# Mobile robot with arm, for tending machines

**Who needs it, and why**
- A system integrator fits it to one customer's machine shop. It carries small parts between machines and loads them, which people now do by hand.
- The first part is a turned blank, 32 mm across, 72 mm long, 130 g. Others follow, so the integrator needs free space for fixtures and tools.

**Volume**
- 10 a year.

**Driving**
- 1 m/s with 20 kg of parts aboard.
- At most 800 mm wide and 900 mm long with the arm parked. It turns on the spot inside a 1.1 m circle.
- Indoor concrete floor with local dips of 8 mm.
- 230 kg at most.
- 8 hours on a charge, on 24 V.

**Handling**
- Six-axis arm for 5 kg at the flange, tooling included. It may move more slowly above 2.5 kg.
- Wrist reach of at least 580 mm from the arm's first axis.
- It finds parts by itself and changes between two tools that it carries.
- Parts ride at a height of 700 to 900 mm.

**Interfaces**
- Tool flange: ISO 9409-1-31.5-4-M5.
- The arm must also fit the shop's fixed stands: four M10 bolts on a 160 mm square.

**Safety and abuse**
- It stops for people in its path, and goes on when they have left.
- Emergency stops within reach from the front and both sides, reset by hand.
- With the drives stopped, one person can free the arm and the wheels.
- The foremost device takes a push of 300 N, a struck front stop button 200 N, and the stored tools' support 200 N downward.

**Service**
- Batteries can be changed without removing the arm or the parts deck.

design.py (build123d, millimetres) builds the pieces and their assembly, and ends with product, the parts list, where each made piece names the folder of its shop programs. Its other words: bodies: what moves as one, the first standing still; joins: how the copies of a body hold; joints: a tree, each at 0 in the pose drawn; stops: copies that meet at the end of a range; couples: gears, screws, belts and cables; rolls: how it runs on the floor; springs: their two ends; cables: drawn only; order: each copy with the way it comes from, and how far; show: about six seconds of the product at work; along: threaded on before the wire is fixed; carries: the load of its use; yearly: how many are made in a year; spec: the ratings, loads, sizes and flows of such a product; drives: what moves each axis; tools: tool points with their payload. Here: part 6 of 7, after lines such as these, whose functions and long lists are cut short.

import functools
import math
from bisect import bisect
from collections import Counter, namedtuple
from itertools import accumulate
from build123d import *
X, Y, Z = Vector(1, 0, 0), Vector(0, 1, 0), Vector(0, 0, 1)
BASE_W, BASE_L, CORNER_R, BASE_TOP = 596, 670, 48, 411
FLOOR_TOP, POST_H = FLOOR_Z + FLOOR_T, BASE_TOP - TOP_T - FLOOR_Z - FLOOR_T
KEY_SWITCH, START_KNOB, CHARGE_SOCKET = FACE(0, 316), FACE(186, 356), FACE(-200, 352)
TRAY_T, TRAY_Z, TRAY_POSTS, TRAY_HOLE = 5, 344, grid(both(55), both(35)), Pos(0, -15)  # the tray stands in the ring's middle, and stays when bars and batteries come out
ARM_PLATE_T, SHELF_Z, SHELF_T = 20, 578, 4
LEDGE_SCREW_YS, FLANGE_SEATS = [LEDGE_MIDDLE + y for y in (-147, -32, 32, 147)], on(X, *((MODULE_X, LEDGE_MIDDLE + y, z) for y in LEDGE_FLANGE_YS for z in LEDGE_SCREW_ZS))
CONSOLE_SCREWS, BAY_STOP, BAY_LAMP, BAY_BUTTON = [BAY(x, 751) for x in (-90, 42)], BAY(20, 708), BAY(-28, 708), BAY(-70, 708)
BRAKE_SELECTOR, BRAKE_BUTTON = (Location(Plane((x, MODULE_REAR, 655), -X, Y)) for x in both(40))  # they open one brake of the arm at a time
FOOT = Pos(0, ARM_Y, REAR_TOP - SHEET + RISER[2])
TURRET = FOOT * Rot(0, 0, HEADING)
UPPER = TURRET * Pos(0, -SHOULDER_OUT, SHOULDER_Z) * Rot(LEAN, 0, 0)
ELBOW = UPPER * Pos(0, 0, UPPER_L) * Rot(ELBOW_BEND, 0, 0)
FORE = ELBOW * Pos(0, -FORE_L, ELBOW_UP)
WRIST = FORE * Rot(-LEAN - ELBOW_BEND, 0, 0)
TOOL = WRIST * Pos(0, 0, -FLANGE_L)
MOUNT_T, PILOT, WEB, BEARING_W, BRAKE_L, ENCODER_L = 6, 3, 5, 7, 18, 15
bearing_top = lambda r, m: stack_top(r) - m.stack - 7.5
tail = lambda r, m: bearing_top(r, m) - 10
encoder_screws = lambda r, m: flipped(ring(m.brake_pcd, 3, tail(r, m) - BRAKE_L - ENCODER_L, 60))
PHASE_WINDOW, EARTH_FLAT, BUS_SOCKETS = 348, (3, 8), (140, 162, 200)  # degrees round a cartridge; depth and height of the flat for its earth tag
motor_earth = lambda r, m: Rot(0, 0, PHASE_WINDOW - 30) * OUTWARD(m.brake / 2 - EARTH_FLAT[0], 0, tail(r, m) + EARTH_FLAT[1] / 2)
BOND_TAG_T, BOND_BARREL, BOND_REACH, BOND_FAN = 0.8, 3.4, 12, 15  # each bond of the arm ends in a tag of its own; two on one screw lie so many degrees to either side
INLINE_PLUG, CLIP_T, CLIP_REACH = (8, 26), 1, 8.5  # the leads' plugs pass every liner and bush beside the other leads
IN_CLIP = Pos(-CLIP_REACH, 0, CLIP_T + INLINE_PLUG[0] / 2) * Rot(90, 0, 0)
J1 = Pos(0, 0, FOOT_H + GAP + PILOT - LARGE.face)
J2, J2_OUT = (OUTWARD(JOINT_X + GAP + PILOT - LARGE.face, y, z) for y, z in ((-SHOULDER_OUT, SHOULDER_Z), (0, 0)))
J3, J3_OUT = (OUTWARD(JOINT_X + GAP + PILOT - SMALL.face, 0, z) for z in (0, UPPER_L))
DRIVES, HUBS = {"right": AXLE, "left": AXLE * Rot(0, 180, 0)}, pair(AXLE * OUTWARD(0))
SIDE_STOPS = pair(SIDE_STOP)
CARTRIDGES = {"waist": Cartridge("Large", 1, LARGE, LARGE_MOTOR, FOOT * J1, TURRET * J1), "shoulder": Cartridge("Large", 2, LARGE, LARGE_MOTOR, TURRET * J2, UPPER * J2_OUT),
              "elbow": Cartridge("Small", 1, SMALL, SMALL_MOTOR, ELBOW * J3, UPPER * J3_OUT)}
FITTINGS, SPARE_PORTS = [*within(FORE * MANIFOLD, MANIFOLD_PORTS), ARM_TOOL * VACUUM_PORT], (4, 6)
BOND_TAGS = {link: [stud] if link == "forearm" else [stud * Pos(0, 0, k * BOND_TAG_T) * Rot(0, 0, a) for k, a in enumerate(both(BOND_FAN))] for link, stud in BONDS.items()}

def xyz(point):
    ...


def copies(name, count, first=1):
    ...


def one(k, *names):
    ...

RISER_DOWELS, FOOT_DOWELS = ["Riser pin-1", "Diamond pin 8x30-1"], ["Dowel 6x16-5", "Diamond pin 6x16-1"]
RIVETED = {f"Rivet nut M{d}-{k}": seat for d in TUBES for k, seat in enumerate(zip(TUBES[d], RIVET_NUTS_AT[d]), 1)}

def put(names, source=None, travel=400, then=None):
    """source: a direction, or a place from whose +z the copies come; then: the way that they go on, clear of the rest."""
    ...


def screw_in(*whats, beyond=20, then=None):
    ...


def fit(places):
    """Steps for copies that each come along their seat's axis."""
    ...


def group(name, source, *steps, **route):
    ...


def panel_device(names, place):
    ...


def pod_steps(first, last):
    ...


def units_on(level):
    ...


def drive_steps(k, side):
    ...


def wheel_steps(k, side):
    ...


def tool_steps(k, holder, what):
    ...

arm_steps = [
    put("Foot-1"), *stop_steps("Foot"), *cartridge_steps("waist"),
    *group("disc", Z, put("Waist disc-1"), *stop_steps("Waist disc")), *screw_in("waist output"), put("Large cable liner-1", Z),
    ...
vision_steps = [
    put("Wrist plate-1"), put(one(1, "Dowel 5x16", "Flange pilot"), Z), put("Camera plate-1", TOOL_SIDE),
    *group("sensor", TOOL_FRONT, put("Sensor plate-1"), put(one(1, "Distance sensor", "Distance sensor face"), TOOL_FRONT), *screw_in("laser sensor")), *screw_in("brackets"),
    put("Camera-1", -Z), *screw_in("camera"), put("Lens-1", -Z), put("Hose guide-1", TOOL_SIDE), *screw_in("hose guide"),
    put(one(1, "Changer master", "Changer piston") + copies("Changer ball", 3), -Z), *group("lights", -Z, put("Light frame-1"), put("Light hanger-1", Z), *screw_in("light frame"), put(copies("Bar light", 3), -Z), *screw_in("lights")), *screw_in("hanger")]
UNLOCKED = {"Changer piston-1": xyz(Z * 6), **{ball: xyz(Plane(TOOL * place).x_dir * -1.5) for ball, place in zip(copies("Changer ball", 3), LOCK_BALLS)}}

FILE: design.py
order = [
    put("Floor plate-1"), put(copies("Cable gland", 2), Z), *screw_in("castors"), put("Battery frame-1", Z),
    put(copies("Corner post", 4) + copies("Panel rail", 2, 3) + copies("Battery post", 4) + copies("Tray post", 4), Z), *screw_in("posts below", "battery posts"),
    put(copies("Castor bar", 2), -Z), *screw_in("castor bars"), *(put(one(k, "Castor plate", "Castor fork", "Castor wheel"), -Z) for k in (1, 2, 3)),
    *(put(copies("Nut M8", 12, 3)[k::2], -Z, 10, side) for k, side in enumerate((Y, -Y))),
    put(copies("Nut M8", 2), -Z), put(copies("Wheel spring", 2), -Z), *(step for k, side in enumerate(DRIVES, 1) for step in drive_steps(k, side)), put(copies("Rebound washer", 2), -Z), *screw_in("pivot blocks", "spring guides"),
    put(copies("Battery", 8) + units_on(FLOOR_TOP), Z), put(copies("Battery lug", 12) + copies("String fuse", 4), Z), *screw_in("terminals", "connector and fuses"),
    # in service the panels come off with their rails, and tray, top plate and module stay. Battery plug, main fuse and fuse block face the sides; a key reaches every terminal and string fuse from its panel, under 70 mm of room.
    # The bars slide out at a side; each side battery is lifted 10 over its tyre, and each row, lifted out of its frame, leaves at its end, the middle battery first
    *(step for k in (1, 2) for step in group(f"bar {k}", Z, put(f"Battery bar-{k}"), put(copies("Battery pad", 2, 2 * k - 1), -Z))), *screw_in("battery bars"),
    *group("tray", Z, put("Electronics tray-1"), put("Tray grommet-1", Z)), *screw_in("tray"), put(units_on(TRAY_Z) + copies("Board spacer", 4), Z), put("Relay board-1", Z), *screw_in("tray units", "board"),
    *group("top", Z, put("Top plate-1"), put(copies("Top grommet", 2) + ["Earth tag-1"], Z), *screw_in("top earth")), *screw_in("posts above"),
    *(step for k, out in enumerate((X, -X), 1) for step in group(f"side {k}", out, put(f"Side panel-{k}"), put(f"Panel rail-{k}", -out), *screw_in(f"side rail {k}"))),

    *group("front", -Y, put("Front panel-1"), *pod_steps(1, 2), put("Display-1", Y), put("Scanner plate-1", -Y), put("Laser scanner-1", -Y), *screw_in("front pods", "display", "scanner"),
           *panel_device("Key switch-1", KEY_SWITCH), *panel_device("Start knob-1", START_KNOB), *panel_device("Charge socket-1", CHARGE_SOCKET)),
    *group("rear", Y, put("Rear panel-1"), *pod_steps(3, 5), put("Charge contacts-1", Y), *screw_in("rear pods", "charge contacts"), put("Isolator-1", Y), put("Isolator body-1", -Y)), *screw_in("panels", "top rails"),
    *(step for k, side in enumerate(DRIVES, 1) for step in wheel_steps(k, side)), put(units_on(BASE_TOP), Z), *screw_in("floor units"),
    *group("frame", Z, put("Middle post-1"), put("Middle beam-1", -X), put("Middle post-2", -X), put(copies("Deck rail", 2), -Y), put(copies("Front post", 2), -Y), put("Front beam-1", -Y),
           put(copies("Arm rail", 2), Y), put(copies("Rear post", 2), Y), put(copies("Shelf rail", 2), -Z), put(copies("Frame foot", 6), -Z)),
    *fit({nut: place for nut, (_, place) in RIVETED.items()}), put(copies("Tube grommet", 3), Y, 30), *screw_in("frame"),
    *group("shelf", -Y, put("Shelf-1"), put(copies("Shelf grommet", 2) + ["Earth tag-2"], Z), put(units_on(SHELF_Z), Z), *screw_in("shelf units", "shelf earth"), travel=500), *screw_in("shelf"),
    put("Arm plate-1", Z), *screw_in("arm plate"), put(RISER_DOWELS, Z), put("Riser-1", Z), *group("rear top", Z, put("Rear top-1"), put("Grommet-1", Z)), *screw_in("riser", "rear top"),
    *(step for k, out in enumerate((X, -X), 1) for step in group(f"ledge {k}", out, put(f"Ledge cover-{k}"), put(copies("Clinch nut", len(FLANGE_SEATS), len(FLANGE_SEATS) * (k - 1) + 1), -out, 10))), *screw_in("ledge covers"),
    *group("right cover", X, put("Right side cover-1"), put(one(1, "Fan", "Fan guard"), -X), *screw_in("right fan"), *panel_device("Side stop button-1", SIDE_STOPS[0])), *group("left cover", -X, put("Left side cover-1"), put(one(2, "Fan", "Fan guard"), X), *screw_in("left fan"), *panel_device("Side stop button-2", SIDE_STOPS[1])),
    put("Front cover-1", -Y), *group("rear cover", Y, put("Rear cover-1"), *panel_device("Brake selector-1", BRAKE_SELECTOR), *panel_device("Brake release button-1", BRAKE_BUTTON)), *screw_in("covers", "cover flanges"),
    *group("console", -Y, put("Console-1"), *panel_device(one(1, "Stop collar", "Stop mushroom"), BAY_STOP), *panel_device("Power lamp-1", BAY_LAMP), *panel_device("Reset button-1", BAY_BUTTON)), *screw_in("console"),
    put(copies("Service socket", 2) + ["Antenna-1"], -Y), *screw_in("spare antenna seat"), put("Deck-1", Z), *screw_in("deck"), put(copies("Dowel 6x10", 4), Z), put(one(1, "Parts pallet", "Plain pallet"), Z),
    put(copies("Pallet clamp", 2) + copies("Peg", 4) + ["Thumb screw-1"], Z), *screw_in("pallets"), put(copies("Workpiece", 4), Z),
    put(FOOT_DOWELS, Z), *group("arm", Z, *arm_steps), *screw_in("foot", then=lambda seat: X if seat.position.X > 0 else -X),
    *group("vision", -Z, *vision_steps, travel=30, then=-Y), *screw_in("changer", beyond=35, then=lambda seat: -X),
    {"group": "vacuum tool", "steps": [*tool_steps(1, "Vacuum block-1", "vacuum block"), *screw_in("vacuum adapter"), put("Suction stem-1", -Z), put("Suction cup-1", -Z), put("Push-in fitting-7", FITTINGS[-1])]},
    put("@vacuum tool", -Z, 15, -X) | {"aside": UNLOCKED},
    put("Tool rack-1", X), *screw_in("rack"), put(copies("Dowel 6x16", 4), Z),
    *group("gripper tool", Z, *tool_steps(2, ["Gripper-1", *copies("Gripper jaw", 2)], "gripper"), *screw_in("gripper adapter"), put("Finger-1", Y), put("Finger-2", -Y), *screw_in("rear finger", "front finger"))]


# Cables and air lines

RED, JET, SLATE, ORANGE, MILKY, BLUE, EARTH = (f"{colour} rubber" for colour in ("#c8352e", "#26252a", "#8d9094", "#d9731f", "#eeeef2", "#2f5fae", "#8aa82c"))
LINKS = {"frame": Location(), "foot": FOOT, "turret": TURRET, "upper arm": UPPER, "elbow housing": ELBOW, "forearm": FORE, "wrist": WRIST, "tool": TOOL}


def cable(d, colour, *route):
    """route: points on the frame, or on the link that is named before them."""
    link, bodies_passed, points = "frame", [], []
    for item in route:
        if isinstance(item, str):
            link = item
        else:
            bodies_passed.append("frame" if link == "foot" else link)
            points.append((LINKS[link] * Pos(*item)).position)
    headings = [(after - before).normalized() for before, after in zip(points[:1] + points, points[1:] + points[-1:])]
    return {"d": d, "finish": colour, "through": [[link, xyz(point), xyz(heading)] for link, point, heading in zip(bodies_passed, points, headings)]}


def bond_end(link, k):
    """The mouth of that tag's barrel, on its link."""
    return tuple((LINKS[link].inverse() * BOND_TAGS[link][k] * Pos(BOND_REACH, 0, BOND_BARREL / 2)).position)


COIL = [(113 * math.cos(math.radians(a)), 113 * math.sin(math.radians(a)), 92 - 36 * math.cos(math.radians(a)) + 21 * (a - 300) / 360) for a in range(135, 1171, 45)]  # three turns round the foot
PITCH_LOOP = (23, 30, 90, 630)  # first and last radius and angle


def pitch_loop(x):
    """A lead's slack loop under the forearm's left cover: a flat spiral about the pitch axis, which winds up as the wrist rises."""
    inner, outer, start, end = PITCH_LOOP
    return [tuple((Rot(a, 0, 0) * Pos(x, inner + (outer - inner) * (a - start) / (end - start))).position) for a in range(start, end + 1, 45)]


def cartridge_leads(link, place, r, m):
    """Three wires from the stator, two from the brake and the housing's earth run down the brake to the motor's plug, which lies in its clip under the encoder head."""
    window, brake, head, side = bearing_top(r, m) + 3, tail(r, m), tail(r, m) - BRAKE_L - ENCODER_L, m.brake / 2 + 1.4
    plug, tag = encoder_screws(r, m)[2] * IN_CLIP, motor_earth(r, m)
    beside = lambda row, *points: [Rot(0, 0, PHASE_WINDOW + math.degrees(1.4 * row / side)) * Pos(x, 0, z) for x, z in points]
    starts = {row: beside(row, (m.stator / 2 - 3, window + 3), (side - 1, window - 1), (side, window - 8.5)) for row in (1, 0, -1)}
    starts |= {row: beside(row, (m.brake / 2, brake - 4)) for row in (-2, -3)} | {-4: [tag * Pos(9, 0, 1.7), tag * Pos(13, -4, 3), *beside(-4, (side, brake - 5.5))]}
    ends = lambda row: [*beside(row, (side, brake - 12), (side, brake - 16.5), (side - 0.5, head)), plug * Pos(-0.7 * (row + 1.5), 0.9 * (row + 1.5), INLINE_PLUG[1] / 2)]
    return [cable(1.3, colour, link, *(tuple((place * point).position) for point in starts[row] + ends(row))) for row, colour in zip(starts, (ORANGE, ORANGE, ORANGE, RED, RED, EARTH))]


# Rails
#   battery, 24 V, 150 A: four strings of two, each with a 50 A fuse on its plus terminal -> battery connector, whose plug is pulled before any service -> main fuse -> isolator
#     -> fuse block -> inverter (100 A), contactors (80 A), compressor (25 A), converter (15 A), brake release (5 A); each returns to the minus bar. Cores of 7 mm have 16 mm2, those of 10 mm have 35 mm2
#   charge, 24 V, 30 A, in cores of 6 mm2: socket or docking contacts -> charge relay, whose diode keeps both dead off the charger -> main fuse -> batteries
#   drives, 24 V, 25 A and 50 A peak a side: two contactors in series -> wheel amplifier -> gearmotor, by a hybrid cable of 4 mm2 with a brake pair and screened encoder pairs
#   compressor, 24 V, 6.3 A and 25 A at its start, in 2.5 mm2: its own fuse -> relay, whose coil the pressure switch feeds -> compressor
#   control, 24 V 6 A (4.5 A drawn) and 12 V 2 A: converter -> computer, scanner relay, safety relay with the contactors' coils, relay board, terminal row; scanner and sonar are fed through their signal cables
#     each contactor's own economiser, behind the safety relay's contacts, holds its coil at half voltage
#   relay board: the computer switches the fans and the air valves by it; 5 V 0.2 A -> display
#   arm, 230 V, 9 A, with earth: inverter, whose neutral is bonded to the frame -> power unit, with breaker and 30 mA residual-current device -> arm amplifier -> arm cable -> motor connector
#     -> one six-core lead a joint, with three phases, earth and its own brake pair (J1 to J3 0.5 mm2, 5 A peak; J4 to J6 0.25 mm2, 2 A peak; brakes 24 V 0.35 A, held at 12 V) -> motor plug -> windings, housing, brake
#     encoders: one screened lead from joint to joint with 5 V 0.6 A, the serial bus and the backup pair. The 3.6 V cell feeds only the turn counters, 0.3 mA in all: 11 months switched off
#     18 phases + 12 brake cores + 2 earths + 4 encoder cores + screen = 37 of 41 poles. A bond of 1.5 mm2 runs from the plug plate to a stud on turret, upper arm, elbow housing and forearm, each end in a tag of its own
#   arm standby, 24 V, 10 mA: computer's digital output -> inverter's remote input. On long trips and waits the arm is parked on its brakes, and inverter, amplifier and controller are off
#   brake release, 24 V, 0.35 A, live while the drives are stopped, from the batteries or the charger: fuse block -> release button, while it is held -> selector -> that axis's input on the arm amplifier
#     -> its brake alone. The amplifier shorts the idle motor's windings, so the freed axis only creeps. Each gearmotor's lever frees its wheel with no power at all
#   tool, 24 V, 2 A: controller and light relay -> signal connector -> valve manifold -> six solenoids and common (7), lights (1), 24 V and 0 V (2), distance sensor (1) = 11 of 19 poles
#   camera, 12 V, 0.3 A: computer -> one IEEE 1394 cable for supply and video -> camera, which drives the lens's iris and focus
#   emergency stop, two channels, reset by hand: three stop buttons and key switch -> safety relay -> both drive contactors, safe torque off of both wheel amplifiers, and both contactors of the arm's
#     power unit; all brakes then close. The four contactors' mirror contacts lie in the reset loop, so a welded one forbids the restart
#   protective stop, two channels, which clears by itself: scanner -> scanner relay -> at once the computer, which brakes wheels and arm, and after 1.2 s safe torque off of arm and wheel amplifiers.
#     It drops no contactor and has no part in the reset, so the robot goes on when the field is clear, and can be reset from the console
#   air, 4 bar: compressor -> tank -> regulator -> shut-off valve -> foot -> valve manifold -> changer -> its lock, the gripper or the suction cup
# The arm's leads are made up with their plugs, and pulled through liners and bushes one by one; they part at the plugs, under the caps and covers. Other plugs and most cable ties are left off
cables = [
    # to the plugs of the flange, pitch, roll, elbow, shoulder and waist motors
    cable(3.5, ORANGE, "foot", (-124, -23, 55), (-93, -6, 40), (-55, 5, 24), (-19, 9, 27), (0, 8, 59), (3, 8, 125), "turret", (-4, 4, 194), (-17, -8, 230), (-50, -35, 261), (-71, -52, 287),
          (-75, -62, 315), (-55, -70, 335), (-1, -71, 336), "upper arm", (71, 5, 1), (101, 10, 27), (116, 13, 87), (117, 7, 181), (103, 5, 240), (75, 3, 267), "elbow housing", (12, 3, -2),
          (-64, 3, -5), (-75, 1, 1), (-76, -3, 14), (-62, -6, 37), (-37, -18, 47), (-27, -13, 73), (-33, 14, 90), (-37, 47, 92), (-36, 86, 90), (-21, 102, 86), (-5, 104, 86), (4, 92, 88),
          (1, 54, 85), (4, -40, 89), "forearm", (-3, 195, -4), (-6, 168, 0), (-28, 138, 3), (-42, 117, 6), (-47, 101, 7), (-48, 83, 7), (-48, 74, 7)),
    cable(3.5, ORANGE, "foot", (-124, -16, 59), (-99, -10, 47), (-59, -2, 28), (-25, 2, 34), (-7, 3, 59), (-4, 3, 127), "turret", (-7, 1, 192), (-20, -11, 225), (-50, -39, 255), (-82, -59, 285),
          (-87, -68, 318), (-62, -72, 340), (0, -74, 339), "upper arm", (69, 3, 6), (98, 6, 29), (110, 10, 83), (110, -4, 182), (100, -1, 242), (77, 0, 264), "elbow housing", (11, 0, -5),
          (-53, -1, -5), (-74, -7, 2), (-74, -7, 25), (-64, -10, 40), (-37, -17, 52), (-35, -12, 83), (-36, 10, 99), (-35, 48, 96), (-38, 75, 96), (-32, 96, 98), (-13, 105, 98), (2, 96, 94),
          (5, 65, 89), (4, -43, 93), "forearm", (4, 187, 1), (-2, 164, 0), (-31, 145, 16), (-43, 133, 20), (-48, 126, 21)),
    cable(3.5, ORANGE, "foot", (-124, -9, 55), (-109, -9, 44), (-59, -10, 18), (-19, -6, 28), (3, -4, 61), (5, -3, 125), "turret", (0, -4, 192), (-14, -18, 227), (-44, -43, 259), (-67, -60, 284),
          (-73, -72, 311), (-54, -77, 331), (0, -79, 332), "upper arm", (71, -4, 1), (104, -1, 27), (119, 5, 85), (119, -2, 181), (106, 1, 249), (77, -1, 273), "elbow housing", (10, 0, 4),
          (-41, -2, 3), (-71, 3, 5), (-74, 16, -23), (-60, 37, -13), (-59.5, 23.5, 14.5)),
    cable(4, ORANGE, "foot", (-124, -9, 46), (-92, -3, 22), (-54, 2, 12), (-15, 9, 24), (4, 7, 57), (6, 4, 123), "turret", (3, 3, 194), (-11, -9, 233), (-48, -42, 266), (-72, -58, 287),
          (-76, -68, 312), (-57, -72, 331), (-3, -71, 332), "upper arm", (73, 6, -3), (109, 10, 25), (124, 13, 87), (125, 2, 185), (112, 6, 259), (73, 3, 274), "elbow housing", (4, 4, 3),
          (-60, 3, 4), (-72, -2, 0), (-76, -6, -10), (-72, -5, -21), (-59.5, 0.5, -27.5)),
    cable(4, ORANGE, "foot", (-124, -16, 41), (-111, -14, 35), (-58, -5, 15), (-15, 5, 23), (7, 3, 57), (8, 0, 126), "turret", (5, -4, 190), (-9, -23, 225), (-27, -54, 245), (-52, -93, 266),
          (-66, -95, 287), (-66.5, -71, 302)),
    cable(4, ORANGE, "foot", (-124, -23, 45), (-88, -36, 48), (-44, -46, 52), (-16, -44, 53), (4, -33, 53.5)),
    # encoder bus, from joint to joint; it passes the roll tube outside its guard
    cable(3.5, SLATE, "foot", (-124, -16, 50), (-78, -21, 25), (-46, -18, 24), (-33, -13, 37), (-32.5, -12, 54.5)),
    cable(3.5, SLATE, "foot", (-33, 10.5, 54.5), (-33, 10, 34), (-20, 3, 26), (-3, -1, 37), (5, 1, 67), (3, 1, 120), "turret", (-2, 1, 191), (-16, -12, 229), (-49, -42, 258), (-84, -71, 285),
          (-99, -93, 308), (-89, -107, 322), (-65.5, -107.5, 323)),
    cable(3.5, SLATE, "turret", (-65.5, -108, 345.5), (-86, -107, 345), (-93, -93, 341), (-83, -80, 340), (-51, -75, 337), (1, -76, 335), "upper arm", (74, 0, 2), (104, 4, 28), (116, 9, 86),
          (115, -8, 180), (105, -2, 245), (77, -1, 269), "elbow housing", (8, 0, 0), (-54, 0, 0), (-69, -5, 6), (-75, -15, 5), (-71, -25, -1), (-58.5, -27, -9.5)),
    cable(3.5, SLATE, "elbow housing", (-58.5, -27, 9), (-68, -27, 20), (-69, -23, 31), (-62, -21, 39), (-28, -21, 52), (-31, -15, 83), (-30, 12, 94), (-33, 52, 93), (-34, 81, 93), (-32, 92, 93),
          (-22, 103, 91), (-9, 104, 91), (0, 96, 90), (1, 81, 90), (1, 61, 89), (0, -47, 91), "forearm", (-1, 195, 0), (-2, 171, -3), (-27, 148, -13), (-41, 133, -19), (-48, 126, -21)),
    cable(3.5, SLATE, "forearm", (-48, 126, -21), (-55, 142, -8), (-60, 137, 8), (-59, 119, 11), (-51, 98, -4), (-48, 86, -7), (-48, 74, -7)),
    # the servos' own leads: roll, pitch and flange, motor and encoder of each
    cable(3.5, ORANGE, "elbow housing", (-25.5, -6, 52.5), (-29, -17, 44), (-39, -21, 40), (-53, -15, 40), (-59, -8, 35), (-59.5, 0.5, 27.5)),
    cable(3.5, SLATE, "elbow housing", (-25.5, -6, 68.5), (-23, -25, 66), (-32, -31, 55), (-46, -19, 46), (-59, -17, 40), (-63, -18, 30), (-58.5, -22, 18.5)),
    cable(3.5, ORANGE, "forearm", (-33, 111, 8), (-40, 107, 5), (-53, 94, 0), (-56, 60, 0), (-55, 64, 31), (-48, 100, 21)),
    cable(3.5, SLATE, "forearm", (-33, 111, -8), (-50, 110, -8), (-58, 100, -5), (-60, 60, -2), (-55, 65, -37), (-48, 100, -21)),
    cable(3.5, ORANGE, "wrist", (-18, 2.5, 0), (-34, 0, -3.5), "forearm", (-48, 6, -5.5), (-55.5, 13.5, 3), (-56.5, 12, 16), *pitch_loop(-54), (-53, 19, -24), (-53, 30, -9), (-52, 35.5, 1), (-50, 41, 5.5), (-48, 48, 7)),
    cable(3.5, SLATE, "wrist", (-18, -2.5, 0), (-38, -4, -5), "forearm", (-51, 5, -8), (-58, 15, 0), (-60.5, 14, 14), *pitch_loop(-59), (-58, 20, -24), (-52, 36, -10), (-49, 44, -7), (-48, 48, -7)),
    # valves, lights and distance sensor
    cable(4, SLATE, "foot", (-124, 24, 42), (-93, 3, 29), (-59, -6, 21), (-24, -4, 32), (-6, -3, 60), (-3, -4, 124), "turret", (-5, -4, 196), (-18, -15, 226), (-49, -43, 251), (-85, -66, 280),
          (-89, -78, 315), (-62, -82, 338), (1, -79, 339), "upper arm", (68, -2, 5), (101, 1, 29), (112, 5, 85), (111, -10, 179), (101, -5, 244), (75, -4, 267), "elbow housing", (9, -4, -4),
          (-56, -5, -3), (-70, -13, 4), (-69, -23, 19), (-54, -21, 35), (-33, -27, 50), (-27, -21, 79), (-30, 9, 102), (-33, 55, 100), (-32, 77, 97), (-29, 93, 96), (-18, 102, 95), (-5, 99, 94),
          (1, 86, 94), (1, 51, 93), (0, -58, 95), "forearm", (1, 185, 4), (1, 159, 6), (3, 129, 27), (3, 116.5, 37)),
    # air to the valves
    cable(4, BLUE, "foot", (-125, 24, 74), (-91, -3, 49), (-67, -12, 33), (-43, -12, 27), (-21, -10, 36), (-4, -7, 62), (4, -7, 117), "turret", (-1, -9, 193), (-17, -23, 226), (-46, -46, 255),
          (-71, -65, 283), (-75, -76, 311), (-54, -81, 333), (1, -82, 336), "upper arm", (69, -6, 5), (99, -3, 31), (119, -2, 89), (121, -12, 179), (105, -10, 245), (76, -5, 271), "elbow housing",
          (8, -4, 1), (-54, -5, 2), (-69, -6, 16), (-63, -13, 33), (-38, -17, 40), (-27, -11, 58), (-17, -8, 76), (-22, 4, 96), (-28, 39, 103), (-30, 73, 93), (-34, 91, 84), (-27, 102, 80),
          (-14, 104, 81), (-4, 96, 88), (-3, 80, 92), (-3, 58, 93), (-4, -37, 91), "forearm", (-5, 185, 1), (-4, 163, 10), (-5, 142, 22), (-4, 116.5, 37)),
    # motor, brake and earth wires of the three cartridges
    *(lead for link, place, c in zip(("foot", "turret", "elbow housing"), (J1, J2, J3), CARTRIDGES.values()) for lead in cartridge_leads(link, place, c.r, c.m)),
    # backup battery to the waist encoder's third socket
    cable(2, RED, "foot", (-100, -14, 81), (-91, -10, 70), (-73, -1, 50), (-45, 13, 30), (-27, 21, 35), (-27, 21, 54.5)),
    cable(2, JET, "foot", (-100, -17, 81), (-92, -13, 71), (-70, -1, 45), (-44, 14, 27), (-26, 23, 34), (-25.5, 23.5, 54.5)),
    # arm cable
    cable(18, JET, "foot", (-184, -16, 50), (-218, -33, 51), (-242, -62, 54), (-244, -99, 59), (-221, -130, 63), (-168, -152, 64), (-71, -141, 62), (62, -135, 62), (150, -101, 62), (179, -22, 60),
          (137, 69, 64), (61, 123, 71), (-20, 122, 76), *COIL, (-92, 101, 160), (-190, 72, 128), (-242, 57, 46), (-252, 53, -28), (-251, 48, -93), (-219, 42, -144), (-175, 36, -172)),
    # arm signals
    cable(4, RED, "foot", (-174, 24, 42), (-198, 13, 48), (-224, -19, 68), (-220, -51, 113), (-175, -16, 141), (-200, 31, 100), (-242, 42, 30), (-250, 41, -28), "frame", (-248, 266, 679),
          (-225, 236, 642), (-137, 150, 631), (-99, 131, 622), (-16, 128, 621), (15, 114, 626), (52, 59, 637), (60, 45, 640)),
    # air to the arm
    cable(4, JET, "foot", (-153, 24, 74), (-181, 28, 71), (-216, 39, 51), (-236, 48, 6), (-240, 50, -28), "frame", (-241, 277, 680), (-236, 265, 659), (-227, 247, 648), (-218, 228, 643),
          (-211, 189, 638), (-207, 173, 635), (-201, 155, 630), (-189, 125, 621), (-174, 45, 613), (-170, 20, 613), (-163, -80, 614), (-158, -178, 613), (-134, -221, 610), (-128, -234, 610)),
    # air to the changer. The tubes slide through a sleeve that is tied to the hose guide: their loops round the tool pay out as the wrist turns
    cable(4, MILKY, "forearm", (6.5, 88, 60), (8, 88, 80), (28, 94, 106), (71, 102, 84), (93, 102, 15), "tool", (105, 91, 24), (111, 82, -22), (114, 63, -59), (156, -8, -63), (190, -96, -66),
          (174, -149, -76), (128, -171, -77), (84, -179, -71), (51, -159, -51), (15, -98, -36), (-5, -54, -28), (-4, -28, -26)),
    cable(4, MILKY, "forearm", (6.5, 100, 60), (8, 100, 80), (28, 106, 109), (68, 105, 84), (90, 105, 15), "tool", (102, 94, 24), (108, 85, -22), (111, 66, -59), (146, 5, -73), (170, -83, -86),
          (151, -137, -99), (111, -164, -104), (74, -178, -88), (49, -178, -61), (23, -144, -30), (-2, -82, -18), (-10, -46, -20), (-9, -27, -20)),
    cable(4, MILKY, "forearm", (6.5, 112, 60), (8, 112, 80), (28, 118, 112), (64, 103, 83), (87, 102, 15), "tool", (99, 91, 24), (105, 82, -22), (108, 63, -59), (121, 23, -87), (156, -70, -104),
          (161, -148, -114), (135, -171, -123), (105, -182, -106), (75, -175, -79), (33, -137, -53), (-26, -69, -30), (-35, -29, -21), (-24, -14, -20)),
    cable(4, MILKY, "forearm", (-6.5, 100, 60), (-5, 100, 80), (28, 106, 115), (67, 100, 83), (90, 99, 16), "tool", (102, 88, 24), (108, 79, -22), (112, 59, -58), (136, 15, -80), (163, -78, -95),
          (147, -136, -109), (108, -157, -115), (71, -169, -97), (39, -158, -70), (-6, -112, -47), (-52, -43, -29), (-48, -9, -23), (-28, 0, -22)),
    cable(12, MILKY, "tool", (107, 85, -12), (108, 82, -22), (110, 74, -39)),
    # vacuum
    cable(4, MILKY, "tool", (24, -14, -45), (48, -25, -40), (62, -35, -54), (54, -33, -74), (31, -21, -74), (14, -20, -74)),
    # air to the gripper in the rack
    cable(3, MILKY, (260.7, -69, 792), (256, -70, 783), (255, -71, 771), (261, -70, 760), (277, -69, 752)),
    cable(3, MILKY, (260.7, -57, 792), (255, -56, 783), (252, -56, 768), (259, -57, 749), (277, -57, 738)),
    # camera to computer. It is tied to the hose guide and to the upper arm; 700 hang between guide and elbow, and the loop on the left gives 250 more through the sleeve. A loop behind the foot serves waist and shoulder
    cable(6, JET, "tool", (63, 36, -30), (67, 55, -28), (78, 82, -25), (77, 108, -35), (44, 154, -81), (-7, 219, -127), "elbow housing", (-20, -91, -171), (4, -70, -142), (53, -83, -86),
          (104, -84, -16), (130, -74, 59), (86, -13, 76), (77, 23, 118), (60, 43, 136), (42, 60, 142), (28, 67, 143), (-3, 75, 144), (-30, 54, 143), (-62, -9, 124), (-77, -20, 90), (-82, 14, 65),
          (-70, 85, 62), (-35, 128, 72), (20, 136, 66), (60, 118, 11), "upper arm", (85, 75, 200), (87, 80, 103), (84, 98, 19), "turret", (55, 94, 279), (5, 126, 232), "foot", (-22, 146, 160),
          (-38, 152, 70), (-62, 154, 6), (-102, 154, -4), (-132, 152, 46), (-152, 150, 115), (-192, 143, 144), (-238, 116, 108), (-261, 79, 40), (-263, 61, -20),
          "frame", (-264, 269, 672), (-224, 203, 634), (-209, 179, 621), (-185, 148, 609), (-170, 128, 605), (-153, 103, 601), (-144, 82, 593), (-139, 58, 568), (-134, 29, 410), (-132, 35, 386), (-130, 50, 368)),
    # camera to lens
    cable(3, JET, "tool", (55, 36, -48), (50, 60, -46), (51, 65, -66), (55, 43, -75)),
    # lights, tied to the hose guide and looped like the camera's cable
    cable(3, RED, "tool", (85, 56, -128), (99, 64, -126), (108, 81, -116), (93, 91, -94), (84, 89, -58), (80, 115, -34), (48, 155, -70), (-3, 219, -119), "elbow housing", (-20, -88, -164),
          (5, -74, -134), (54, -82, -78), (107, -89, -4), (128, -84, 50), (80, -12, 74), (72, 25, 116), (58, 43, 132), (40, 58, 137), (28, 66, 138), (0, 76, 137), (-41, 61, 135), (-64, 20, 112),
          (-72, -40, 66), (-76, -105, 48), "forearm", (-72, 135, -22), (-74, 130, 30), (-46, 134, 65), (-22, 130, 68), (-8, 125, 55)),
    cable(3, RED, "tool", (100, 49, -130), (105, 63, -130), (105, 82, -122), (96, 94, -98), (94, 91, -58), (85, 114, -37), (53, 151, -73), (4, 215, -121), "elbow housing", (-14, -92, -166),
          (11, -78, -135), (69, -85, -91), (122, -93, -18), (139, -83, 46), (83, -10, 73), (75, 27, 115), (60, 46, 132), (43, 60, 137), (30, 69, 138), (0, 80, 140), (-43, 64, 133), (-67, 24, 110),
          (-75, -38, 62), (-80, -105, 44), "forearm", (-76, 138, -25), (-77, 136, 32), (-46, 141, 66), (-11, 135, 73), (8, 125, 55)),
    cable(2, JET, "tool", (84, -28, -130), (91, -25, -131), (96, -22, -131), (100, -17, -130)),
    # the sleeve in the tie
    cable(12, MILKY, "elbow housing", (29, 67.5, 140.5), (42, 59, 139), (60, 44, 134), (75, 25, 117), (84, -12, 75)),
    # distance sensor
    cable(5, JET, "tool", (52, -59, -56), (48, -59, -20), (32, -73, 32), (19, -106, 69), (0, -129, 65), (-14, -119, 38), (-15, -68, 19), (-36, -14, 10), (-46, 38, 9), "forearm", (-62, 57, -61),
          (-77, 89, 3), (-54, 103, 59), (-33, 112, 68), (-12, 119, 55)),
    # string links; all leads of the batteries lie behind the terminals, so that none is caught as a battery leaves
    cable(7, JET, (78, -258, 327.5), (92, -258, 327.5)),
    cable(7, JET, (-78, 258, 327.5), (-92, 258, 327.5)),
    cable(7, JET, (262, 58, 327.5), (278, 67, 331), (290, 83, 336), (292, 107, 342), (286, 140, 339), (257, 224, 329), (242, 244, 327.5)),
    cable(7, JET, (-262, -58, 327.5), (-278, -66, 332), (-289, -79, 339), (-292, -98, 347), (-289, -125, 352), (-259, -221, 331), (-242, -244, 327.5)),
    # string fuses to battery connector
    cable(7, RED, (239.5, -215.5, 327.5), (246, -166, 331), (233, -82, 346), (232, -49, 350), (237, -18, 352), (262, 51, 350), (274, 81, 341), (279, 100, 322), (280, 112, 297), (278, 123, 262),
          (278, 127, 200)),
    cable(7, RED, (-81, -227, 327.5), (-51, -209, 328), (17, -198, 328), (182, -196, 330), (213, -186, 332), (228, -163, 336), (231, -133, 341), (224, -47, 352), (232, 68, 353), (241, 101, 348),
          (252, 122, 332), (263, 133, 303), (278, 141, 200)),
    cable(7, RED, (150, 236, 327.5), (196, 212, 330), (227, 199, 331), (249, 189, 327), (263, 179, 314), (272, 170, 291), (278, 155, 200)),
    cable(7, RED, (-190, 236, 327.5), (-139, 217, 328), (41, 209, 328), (186, 193, 331), (220, 192, 334), (243, 191, 337), (259, 190, 329), (269, 187, 313), (273, 179, 277), (278, 169, 200)),
    # strings to battery connector, minus
    cable(7, JET, (-48, -240.5, 327.5), (-30, -225, 328), (13, -212, 328), (174, -206, 331), (207, -198, 333), (228, -182, 335), (239, -155, 340), (246, -118, 346), (267, 34, 349), (279, 70, 345),
          (285, 94, 333), (288, 111, 313), (288, 126, 265), (288, 127, 200)),
    cable(7, JET, (261.5, -53, 327.5), (285, -26, 328), (289, -5, 328), (284, 39, 327), (274, 93, 312), (273, 109, 303), (275, 122, 291), (278, 132, 276), (286, 141, 239), (288, 141, 200)),
    cable(7, JET, (72, 244, 327.5), (107, 220, 327), (215, 203, 324), (247, 200, 325), (266, 196, 319), (281, 188, 306), (290, 179, 288), (292, 170, 268), (288, 155, 200)),
    cable(7, JET, (-262, 58, 327.5), (-277, 69, 329), (-286, 84, 331), (-286, 107, 333), (-269, 137, 334), (-203, 187, 333), (59, 185, 326), (206, 185, 331), (232, 179, 332), (252, 169, 326),
          (266, 160, 309), (278, 159, 284), (283, 167, 251), (288, 169, 200)),
    # battery plug to main fuse and minus bar
    cable(10, RED, (283, 216, 240), (272, 236, 298), (258, 254, 322), (235, 271, 338), (199, 281, 350), (80, 288, 368), (-98, 275, 377), (-193, 243, 369), (-245, 203, 343), (-278, 166, 289),
          (-285.5, 156, 245)),
    cable(10, JET, (283, 198, 240), (281, 160, 300), (276, 88, 348), (274, 47, 366), (272, -11, 381), (273, -58, 381), (273, -89, 370), (272, -112, 349), (270, -126, 315), (269, -132, 258)),
    # main fuse to isolator
    cable(10, RED, (-285.5, 195, 245), (-285, 205, 269), (-284, 223, 288), (-281, 246, 298), (-273, 271, 300), (-260, 293, 297), (-240, 309, 293), (-215, 316, 290)),
    # isolator to fuse block
    cable(10, RED, (-190, 316, 315), (-181, 315, 345), (-156, 313, 371), (-112, 308, 383), (44, 282, 389), (145, 238, 390), (220, 125, 393), (241, -25, 392), (246, -73, 382), (253, -107, 361),
          (266, -132, 332), (279, -139, 295), (285.5, -136, 245)),
    # fuse block through both contactors to wheel amplifiers
    cable(10, RED, (285.5, -218, 245), (279, -221, 307), (264, -223, 348), (246, -216, 373), (226, -206, 386), (202, -195, 388), (122, -179, 378), (100, -165, 380), (60, -117, 390),
          (14, -101, 389)),
    cable(10, RED, (-14, -109, 389), (-15, -146, 390), (-14, -181, 389)),
    cable(7, RED, (17, -188, 388), (51, -202, 387), (86, -200, 378), (114, -175, 365), (125, -160, 358)),
    cable(7, RED, (11, -188, 388), (-20, -205, 399), (-66, -208, 388), (-102, -183, 366), (-120, -160, 358)),
    # minus bar to wheel amplifiers
    cable(7, JET, (269, -205, 258), (273, -200, 303), (264, -185, 330), (245, -168, 347), (200, -150, 362)),
    cable(7, JET, (269, -219, 258), (264, -216, 305), (247, -213, 333), (221, -213, 350), (175, -217, 356), (-67, -225, 356), (-104, -213, 357), (-127, -191, 358), (-135, -160, 358)),
    # fuse block and minus bar to inverter
    cable(10, RED, (285.5, -200, 245), (281, -193, 284), (250, -158, 364), (240, -155, 387), (232, -161, 410), (222, -175, 429), (210, -192, 442), (190, -208, 448), (165, -215, 450)),
    cable(10, JET, (269, -190, 258), (263, -194, 310), (252, -191, 333), (237, -181, 350), (225, -166, 365), (219, -150, 382), (222, -139, 403), (232, -140, 425), (242, -155, 442),
          (244, -179, 451), (237, -204, 454), (221, -227, 453), (195, -247, 451), (165, -255, 450)),
    # wheel motor, brake and encoder
    cable(14, ORANGE, (100, -106, 361), (64, -92, 373), (40, -65, 378), (25, -40, 366), (17, -20, 338), (17, -17, 301), (22, -23, 243), (22, -25, 179), (20, -27, 134), (14, -44, 104),
          (17, -73, 86), (36, -101, 80), (67, -120, 80)),
    cable(14, ORANGE, (-100, -106, 361), (-63, -91, 372), (-39, -66, 377), (-24, -39, 366), (-17, -19, 338), (-17, -17, 299), (-22, -25, 177), (-21, -26, 133), (-14, -43, 103), (-15, -72, 86),
          (-32, -100, 80), (-67, -120, 80)),
    # docking contacts and charge socket to charge relay
    cable(6, RED, (3.5, 335, 190), (6, 321, 213), (28, 286, 325), (34, 272, 343), (40, 238, 362)),
    cable(6, JET, (-3.5, 335, 190), (2, 312, 229), (7, 308, 258), (22, 302, 305), (30, 294, 323), (38, 279, 340), (47, 252, 356), (55, 238, 362)),
    cable(6, RED, (-185, -316, 360), (-101, -198, 381), (-46, -103, 394), (-27, -55, 390), (32, 156, 368), (35, 198, 366)),
    cable(6, JET, (-185, -316, 350), (-137, -261, 367), (-98, -206, 366), (-75, -156, 364), (-37, -43, 358), (-16, 5, 356), (2, 42, 358), (45, 154, 368), (50, 198, 366)),
    # charge relay to main fuse and minus bar
    cable(6, RED, (71, 218, 384), (86, 225, 383), (95, 236, 381), (96, 251, 378), (87, 264, 375), (70, 271, 372), (-24, 275, 365), (-84, 272, 357), (-160, 260, 357), (-225, 228, 348),
          (-252, 207, 326), (-274, 186, 292), (-285.5, 176, 245)),
    cable(6, JET, (37, 214, 384), (41, 179, 385), (82, 103, 390), (125, 60, 394), (173, 27, 392), (191, 14, 387), (203, 2, 382), (212, -12, 379), (228, -57, 370), (240, -81, 363), (256, -108, 347),
          (267, -143, 293), (269, -148, 258)),
    # fuse block and minus bar to converter
    cable(5, RED, (285.5, -160, 245), (286, -156, 284), (287, -131, 317), (278, -94, 340), (265, -82, 349), (245, -75, 357), (231, -64, 362), (225, -43, 364), (228, 2, 366), (232, 68, 364),
          (226, 106, 361), (200, 128, 360)),
    cable(5, JET, (269, -162, 258), (268, -155, 307), (251, -118, 360), (227, -74, 372), (213, -12, 358), (225, 96, 354), (221, 121, 354), (200, 140, 354)),
    # converter to computer
    cable(5, JET, (80, 150, 360), (66, 150, 361), (-1, 150, 364), (-15, 150, 365)),
    # converter to relay board
    cable(4, RED, (80, 125, 364), (62, 108, 361), (10, 54, 353), (-41, 41, 352), (-126, 31, 357), (-152, 10, 360), (-162, -1, 360)),
    # converter to scanner relay, and on to the safety relay with the contacts that lie in series
    cable(4, RED, (170, 110, 360), (170, 77.5, 360)),
    cable(6, SLATE, (170, 32.5, 360), (170, 2.5, 360)),
    # converter to terminal row
    cable(5, RED, (200, 150, 362), (207, 141, 367), (217, 122, 379), (221, 92, 389), (214, 53, 390), (211, 20, 387), (211, -13, 385), (213, -47, 382), (216, -83, 381), (212, -111, 386),
          (203, -131, 399), (190, -144, 414), (180, -150, 425), (167, -154, 436), (149, -157, 455), (126, -157, 480), (103, -157, 504), (81, -162, 524), (59, -173, 538), (41, -182, 545),
          (2, -207, 553), (-6, -233, 580), (30, -238, 597), (44, -241, 602), (55, -249, 605)),
    # fuse block and minus bar to compressor relay, and on to the compressor: two cores
    cable(7, JET, (285.5, -184, 245), (280, -176, 288), (263, -153, 329), (218, -97, 388), (79, -12, 399), (-18, 28, 396), (-67, 41, 393), (-93, 46, 389), (-113, 38, 390), (-126, 24, 402),
          (-131, 21, 420), (-129, 30, 437), (-124, 48, 444), (-115, 70, 436)),
    cable(7, JET, (-90, 95, 436), (-73, 84, 438), (-50, 70, 440)),
    # terminal row through pressure switch to compressor relay
    cable(3, SLATE, (62, -249, 612), (50, -242, 611), (22, -242, 606), (-1, -226, 588), (3, -206, 568), (70, -119, 569), (87, -101, 539), (90, -98, 533)),
    cable(3, SLATE, (86, -96, 533), (71, -80, 546), (49, -59, 541), (24, -43, 524), (-6, -39, 505), (-43, -30, 490), (-78, -3, 483), (-102, 48, 474), (-112, 82, 459), (-115, 95, 451)),
    # safety relay to the coils and mirror contacts of both contactors
    cable(5, SLATE, (100, -36, 366), (85, -54, 367), (52, -88, 364), (28, -105, 362)),
    cable(5, SLATE, (100, -36, 356), (76, -67, 351), (60, -132, 354), (43, -167, 358), (28, -185, 362)),
    # safety relay to the wheel amplifiers' safe torque off
    cable(4, SLATE, (130, -42.5, 354), (130, -67, 354), (130, -90, 354)),
    cable(4, SLATE, (100, -28, 352), (65, -47, 353), (20, -56, 351), (-41, -75, 351), (-71, -101, 352), (-100, -140, 354)),
    # safety relay to arm power unit
    cable(5, SLATE, (100, -20, 380), (69, -28, 386), (0, -39, 396), (-87, -21, 387), (-123, 7, 415), (-128, 25, 517), (-129, 38, 561), (-126, 35, 589), (-122, 19, 611), (-120, 10, 620)),
    # computer to relay board
    cable(4, SLATE, (-88, 50, 360), (-87, 24, 362), (-86, -1, 360)),
    # relay board to terminal row: fans, air valves
    cable(3, SLATE, (-78, -69, 360), (-96, -65, 370), (-112, -54, 379), (-135, -15, 400), (-134, 2, 437), (-118, -2, 475), (-82, -40, 514), (-57, -77, 531), (-25, -171, 532), (-9, -219, 555),
          (6, -235, 593), (38, -245, 597), (45, -249, 598)),
    cable(3, SLATE, (-118, -69, 360), (-127, -62, 372), (-134, -49, 383), (-144, -10, 403), (-136, 4, 430), (-116, 1, 460), (-99, -16, 485), (-67, -69, 523), (-50, -177, 557), (-25, -233, 578),
          (23, -241, 588), (40, -243, 591), (51, -249, 592)),
    # relay board to display
    cable(4, SLATE, (-160, -69, 360), (-159, -76, 365), (-157, -83, 372), (-148, -102, 389), (-115, -184, 396), (-79, -240, 395), (-37, -288, 385), (-25, -313, 376), (-20, -324, 372)),
    # controller to light relay
    cable(3, SLATE, (120, -235, 615), (120, -250, 615)),
    # side stops to the console's stop, with whose contacts theirs lie in series
    cable(4, SLATE, (251, 175, 650), (239, 173, 649), (213, 163, 647), (192, 143, 649), (179, 118, 663), (166, 70, 690), (140, 20, 706), (96, -60, 718), (48, -140, 724), (14, -210, 726),
          (12, -255, 722), (14, -285, 717), (14, -296, 716)),

    cable(4, SLATE, (-251, 175, 650), (-239, 173, 649), (-213, 163, 647), (-192, 143, 649), (-179, 118, 663), (-166, 70, 690), (-140, 20, 706), (-96, -60, 718), (-48, -140, 722), (-20, -205, 717),
          (0, -255, 711), (8, -285, 707), (10, -296, 706)),
    # console's stop and reset to safety relay
    cable(4, SLATE, (20, -296, 708), (19, -287, 701), (13, -239, 663), (-3, -231, 620), (-12, -221, 587), (-2, -206, 560), (61, -155, 521), (128, -159, 465), (184, -157, 420), (195, -126, 393),
          (188, -92, 379), (184, -72, 375), (181, -53, 372), (180, -42.5, 370)),
    cable(4, SLATE, (-70, -296, 708), (-65, -289, 700), (-53, -274, 682), (-31, -253, 633), (-18, -239, 595), (38, -185, 537), (74, -156, 515), (149, -152, 455), (170, -150, 438), (210, -138, 411),
          (190, -107, 388), (179, -89, 381), (164, -53, 372), (160, -42.5, 370)),
    # scanner to scanner relay
    cable(6, JET, (0, -340, 226), (5, -321, 244), (26, -301, 291), (46, -289, 319), (64, -273, 341), (72, -252, 354), (74, -225, 363), (76, -110, 379), (76, -80, 380), (70, 9, 371), (75, 27, 368),
          (86, 39, 367), (100, 45, 366)),
    # scanner relay to computer, and to the arm amplifier's safe torque off
    cable(4, SLATE, (100, 68, 372), (14, 87, 370), (-15, 90, 372)),
    cable(4, SLATE, (100, 57, 380), (-55, 34, 389), (-97, 32, 394), (-114, 30, 398), (-122, 33, 409), (-121, 41, 423), (-76, 97, 496), (-62, 124, 516), (-60, 143, 520)),
    # key switch and selector to safety relay
    cable(4, SLATE, (0, -306, 316), (29, -288, 326), (74, -287, 337), (157, -287, 346), (186, -306, 350)),
    cable(4, SLATE, (186, -306, 362), (182, -298, 365), (165, -265, 381), (159, -178, 390), (157, -89, 385), (143, -52, 370), (140, -42.5, 366)),
    # computer to amplifiers, scanner and display
    cable(4, BLUE, (-190, 50, 370), (-191, 42, 367), (-191, 25, 362), (-190, -76, 358), (-190, -90, 358)),
    cable(4, BLUE, (-105, -90, 358), (-91, -79, 365), (-78, -72, 368), (-50, -63, 368), (-8, -58, 360), (80, -73, 358), (105, -90, 358)),
    cable(4, BLUE, (-30, 50, 380), (-33, -16, 383), (-42, -72, 396), (-46, -115, 399), (-46, -162, 386), (-39, -223, 365), (-32, -271, 337), (-27, -290, 316), (-13, -312, 246), (5, -340, 220)),
    cable(4, BLUE, (-45, 50, 370), (-45, 40, 373), (-43, 13, 381), (-43, -105, 389), (-38, -224, 391), (-28, -256, 390), (-1, -291, 383), (15, -315, 375), (20, -324, 372)),
    # sonar to computer
    cable(3, JET, (-110, -346.5, 359), (-114, -326, 359), (-122, -304, 360), (-145, -237, 363), (-215, -156, 355), (-211, -49, 359), (-232, 39, 360), (-228, 62, 367), (-205, 70, 372)),
    cable(3, JET, (110, -346.5, 359), (107, -328, 359), (101, -304, 362), (82, -205, 390), (70, -108, 395), (65, -19, 395), (38, 42, 381), (11, 63, 370), (-15, 70, 372)),
    cable(3, JET, (-160, 346.5, 359), (-160, 324, 359), (-161, 264, 364), (-161, 251, 365), (-160, 230, 368)),
    cable(3, JET, (0, 346.5, 359), (-1, 333, 359), (-12, 320, 358), (-39, 310, 358), (-97, 266, 362), (-107, 250, 365), (-110, 230, 368)),
    cable(3, JET, (160, 346.5, 359), (159, 333, 359), (146, 319, 359), (93, 311, 358), (10, 320, 354), (-47, 266, 359), (-56, 250, 363), (-60, 230, 368)),
    # computer to controller, sockets and antenna
    cable(5, BLUE, (-75, 50, 372), (-82, 43, 376), (-112, 16, 393), (-115, 25, 431), (-50, 96, 493), (-39, 106, 504), (-9, 130, 535), (18, 133, 564), (32, 129, 578), (48, 118, 590), (76, 89, 603),
          (94, 56, 616), (100, 45, 620)),
    cable(3, JET, (-100, 50, 376), (-102, 43, 382), (-118, -6, 419), (-165, -62, 479), (-180, -87, 504), (-204, -125, 543), (-211, -160, 588), (-214, -177, 612), (-216, -217, 661),
          (-213, -261, 703), (-213, -272, 715), (-213, -283, 724), (-213, -298, 726), (-214, -305, 735), (-214, -307, 749), (-213, -311, 756)),
    cable(5, SLATE, (-135, -311, 758), (-135, -303, 758), (-135, -284, 756), (-139, -268, 743), (-149, -266, 718), (-173, -295, 683), (-184, -313, 639), (-182, -299, 602), (-184, -268, 586),
          (-197, -232, 581), (-203, -211, 572), (-210, -168, 545), (-201, -130, 522), (-190, -103, 502), (-169, -66, 469), (-125, -6, 408), (-121, 37, 380), (-120, 50, 372)),
    cable(4, SLATE, (-172, -311, 758), (-172, -304, 758), (-172, -286, 757), (-176, -267, 748), (-204, -223, 710), (-214, -158, 617), (-214, -140, 575), (-206, -120, 542), (-180, -79, 500),
          (-168, -57, 477), (-159, -35, 452), (-148, 21, 395), (-143, 39, 380), (-140, 50, 372)),
    # service lead
    cable(3, MILKY, (-172, -327, 758), (-174, -349, 747), (-182, -347, 715), (-214, -340, 662), (-238, -338, 602), (-217, -334, 563), (-166, -332, 562), (-105, -331, 604), (-79, -322, 621),
          (-39, -314, 639), (20, -260, 644), (33, -245, 648), (40, -235, 650)),
    # computer to the inverter's remote input: two cores
    cable(3, SLATE, (-162, 50, 372), (-162, 40, 374), (-160, 24, 385), (-157, 13, 403), (-159, 5, 419), (-169, -14, 433), (-183, -58, 449), (-187, -105, 456), (-189, -148, 456), (-185, -171, 456),
          (-176, -185, 456), (-165, -190, 456)),
    # inverter to power unit
    cable(8, JET, (-165, -215, 480), (-189, -194, 485), (-198, -166, 494), (-171, -82, 527), (-159, 14, 546), (-138, 50, 569), (-111, 59, 587), (-88, 47, 599), (-75, 27, 606), (-70, 10, 610)),
    # power unit to arm amplifier
    cable(8, JET, (-95, 10, 650), (-96, 30, 646), (-98, 77, 636), (-96, 126, 613), (-95, 143, 605)),
    # power unit to controller
    cable(4, RED, (-40, -60, 620), (-28, -60, 620), (13, -60, 620), (25, -60, 620)),
    # controller to arm amplifier
    cable(6, SLATE, (130, 45, 640), (129, 61, 636), (128, 76, 632), (128, 104, 621), (129, 130, 610), (130, 143, 605)),
    # fuse block and minus bar through release button and selector to the arm amplifier's release inputs: two cores, then seven
    cable(3, RED, (285.5, -148, 245), (279, -146, 304), (234, -133, 404), (229, -120, 423), (234, 113, 577), (225, 136, 595), (192, 160, 621), (143, 186, 636), (-16, 264, 652), (-37, 286, 655),
          (-40, 303, 655)),
    cable(3, RED, (-34, 303, 648), (-20, 282, 648), (19, 282, 648), (34, 303, 648)),
    cable(6, SLATE, (42, 303, 658), (44, 288, 660), (48, 273, 659), (53, 262, 653), (58, 256, 641), (60, 255, 626)),
    # earth bonds: inverter to arm amplifier and top plate, power unit to shelf, arm cable to plug plate
    cable(4, EARTH, (-165, -260, 440), (-175, -250, 435), (-185, -231, 429), (-193, -133, 416), (-186, -16, 418), (-188, 98, 425), (-198, 147, 428), (-183, 187, 437), (-175, 200, 440)),
    cable(4, EARTH, (-165, -275, 450), (-184, -268, 439), (-200, -251, 426), (-204, -226, 417), (-205, -213.7, 413.8)),
    cable(4, EARTH, (-55, 10, 600), (-58, 29, 595), (-66, 67, 585), (-70, 86.3, 580.8)),
    cable(2.5, EARTH, "foot", bond_end("foot", 0), (-125, 34, 61), (-110, 35, 55), (-102, 21, 48), (-115, 0, 48), (-124, -12, 50)),
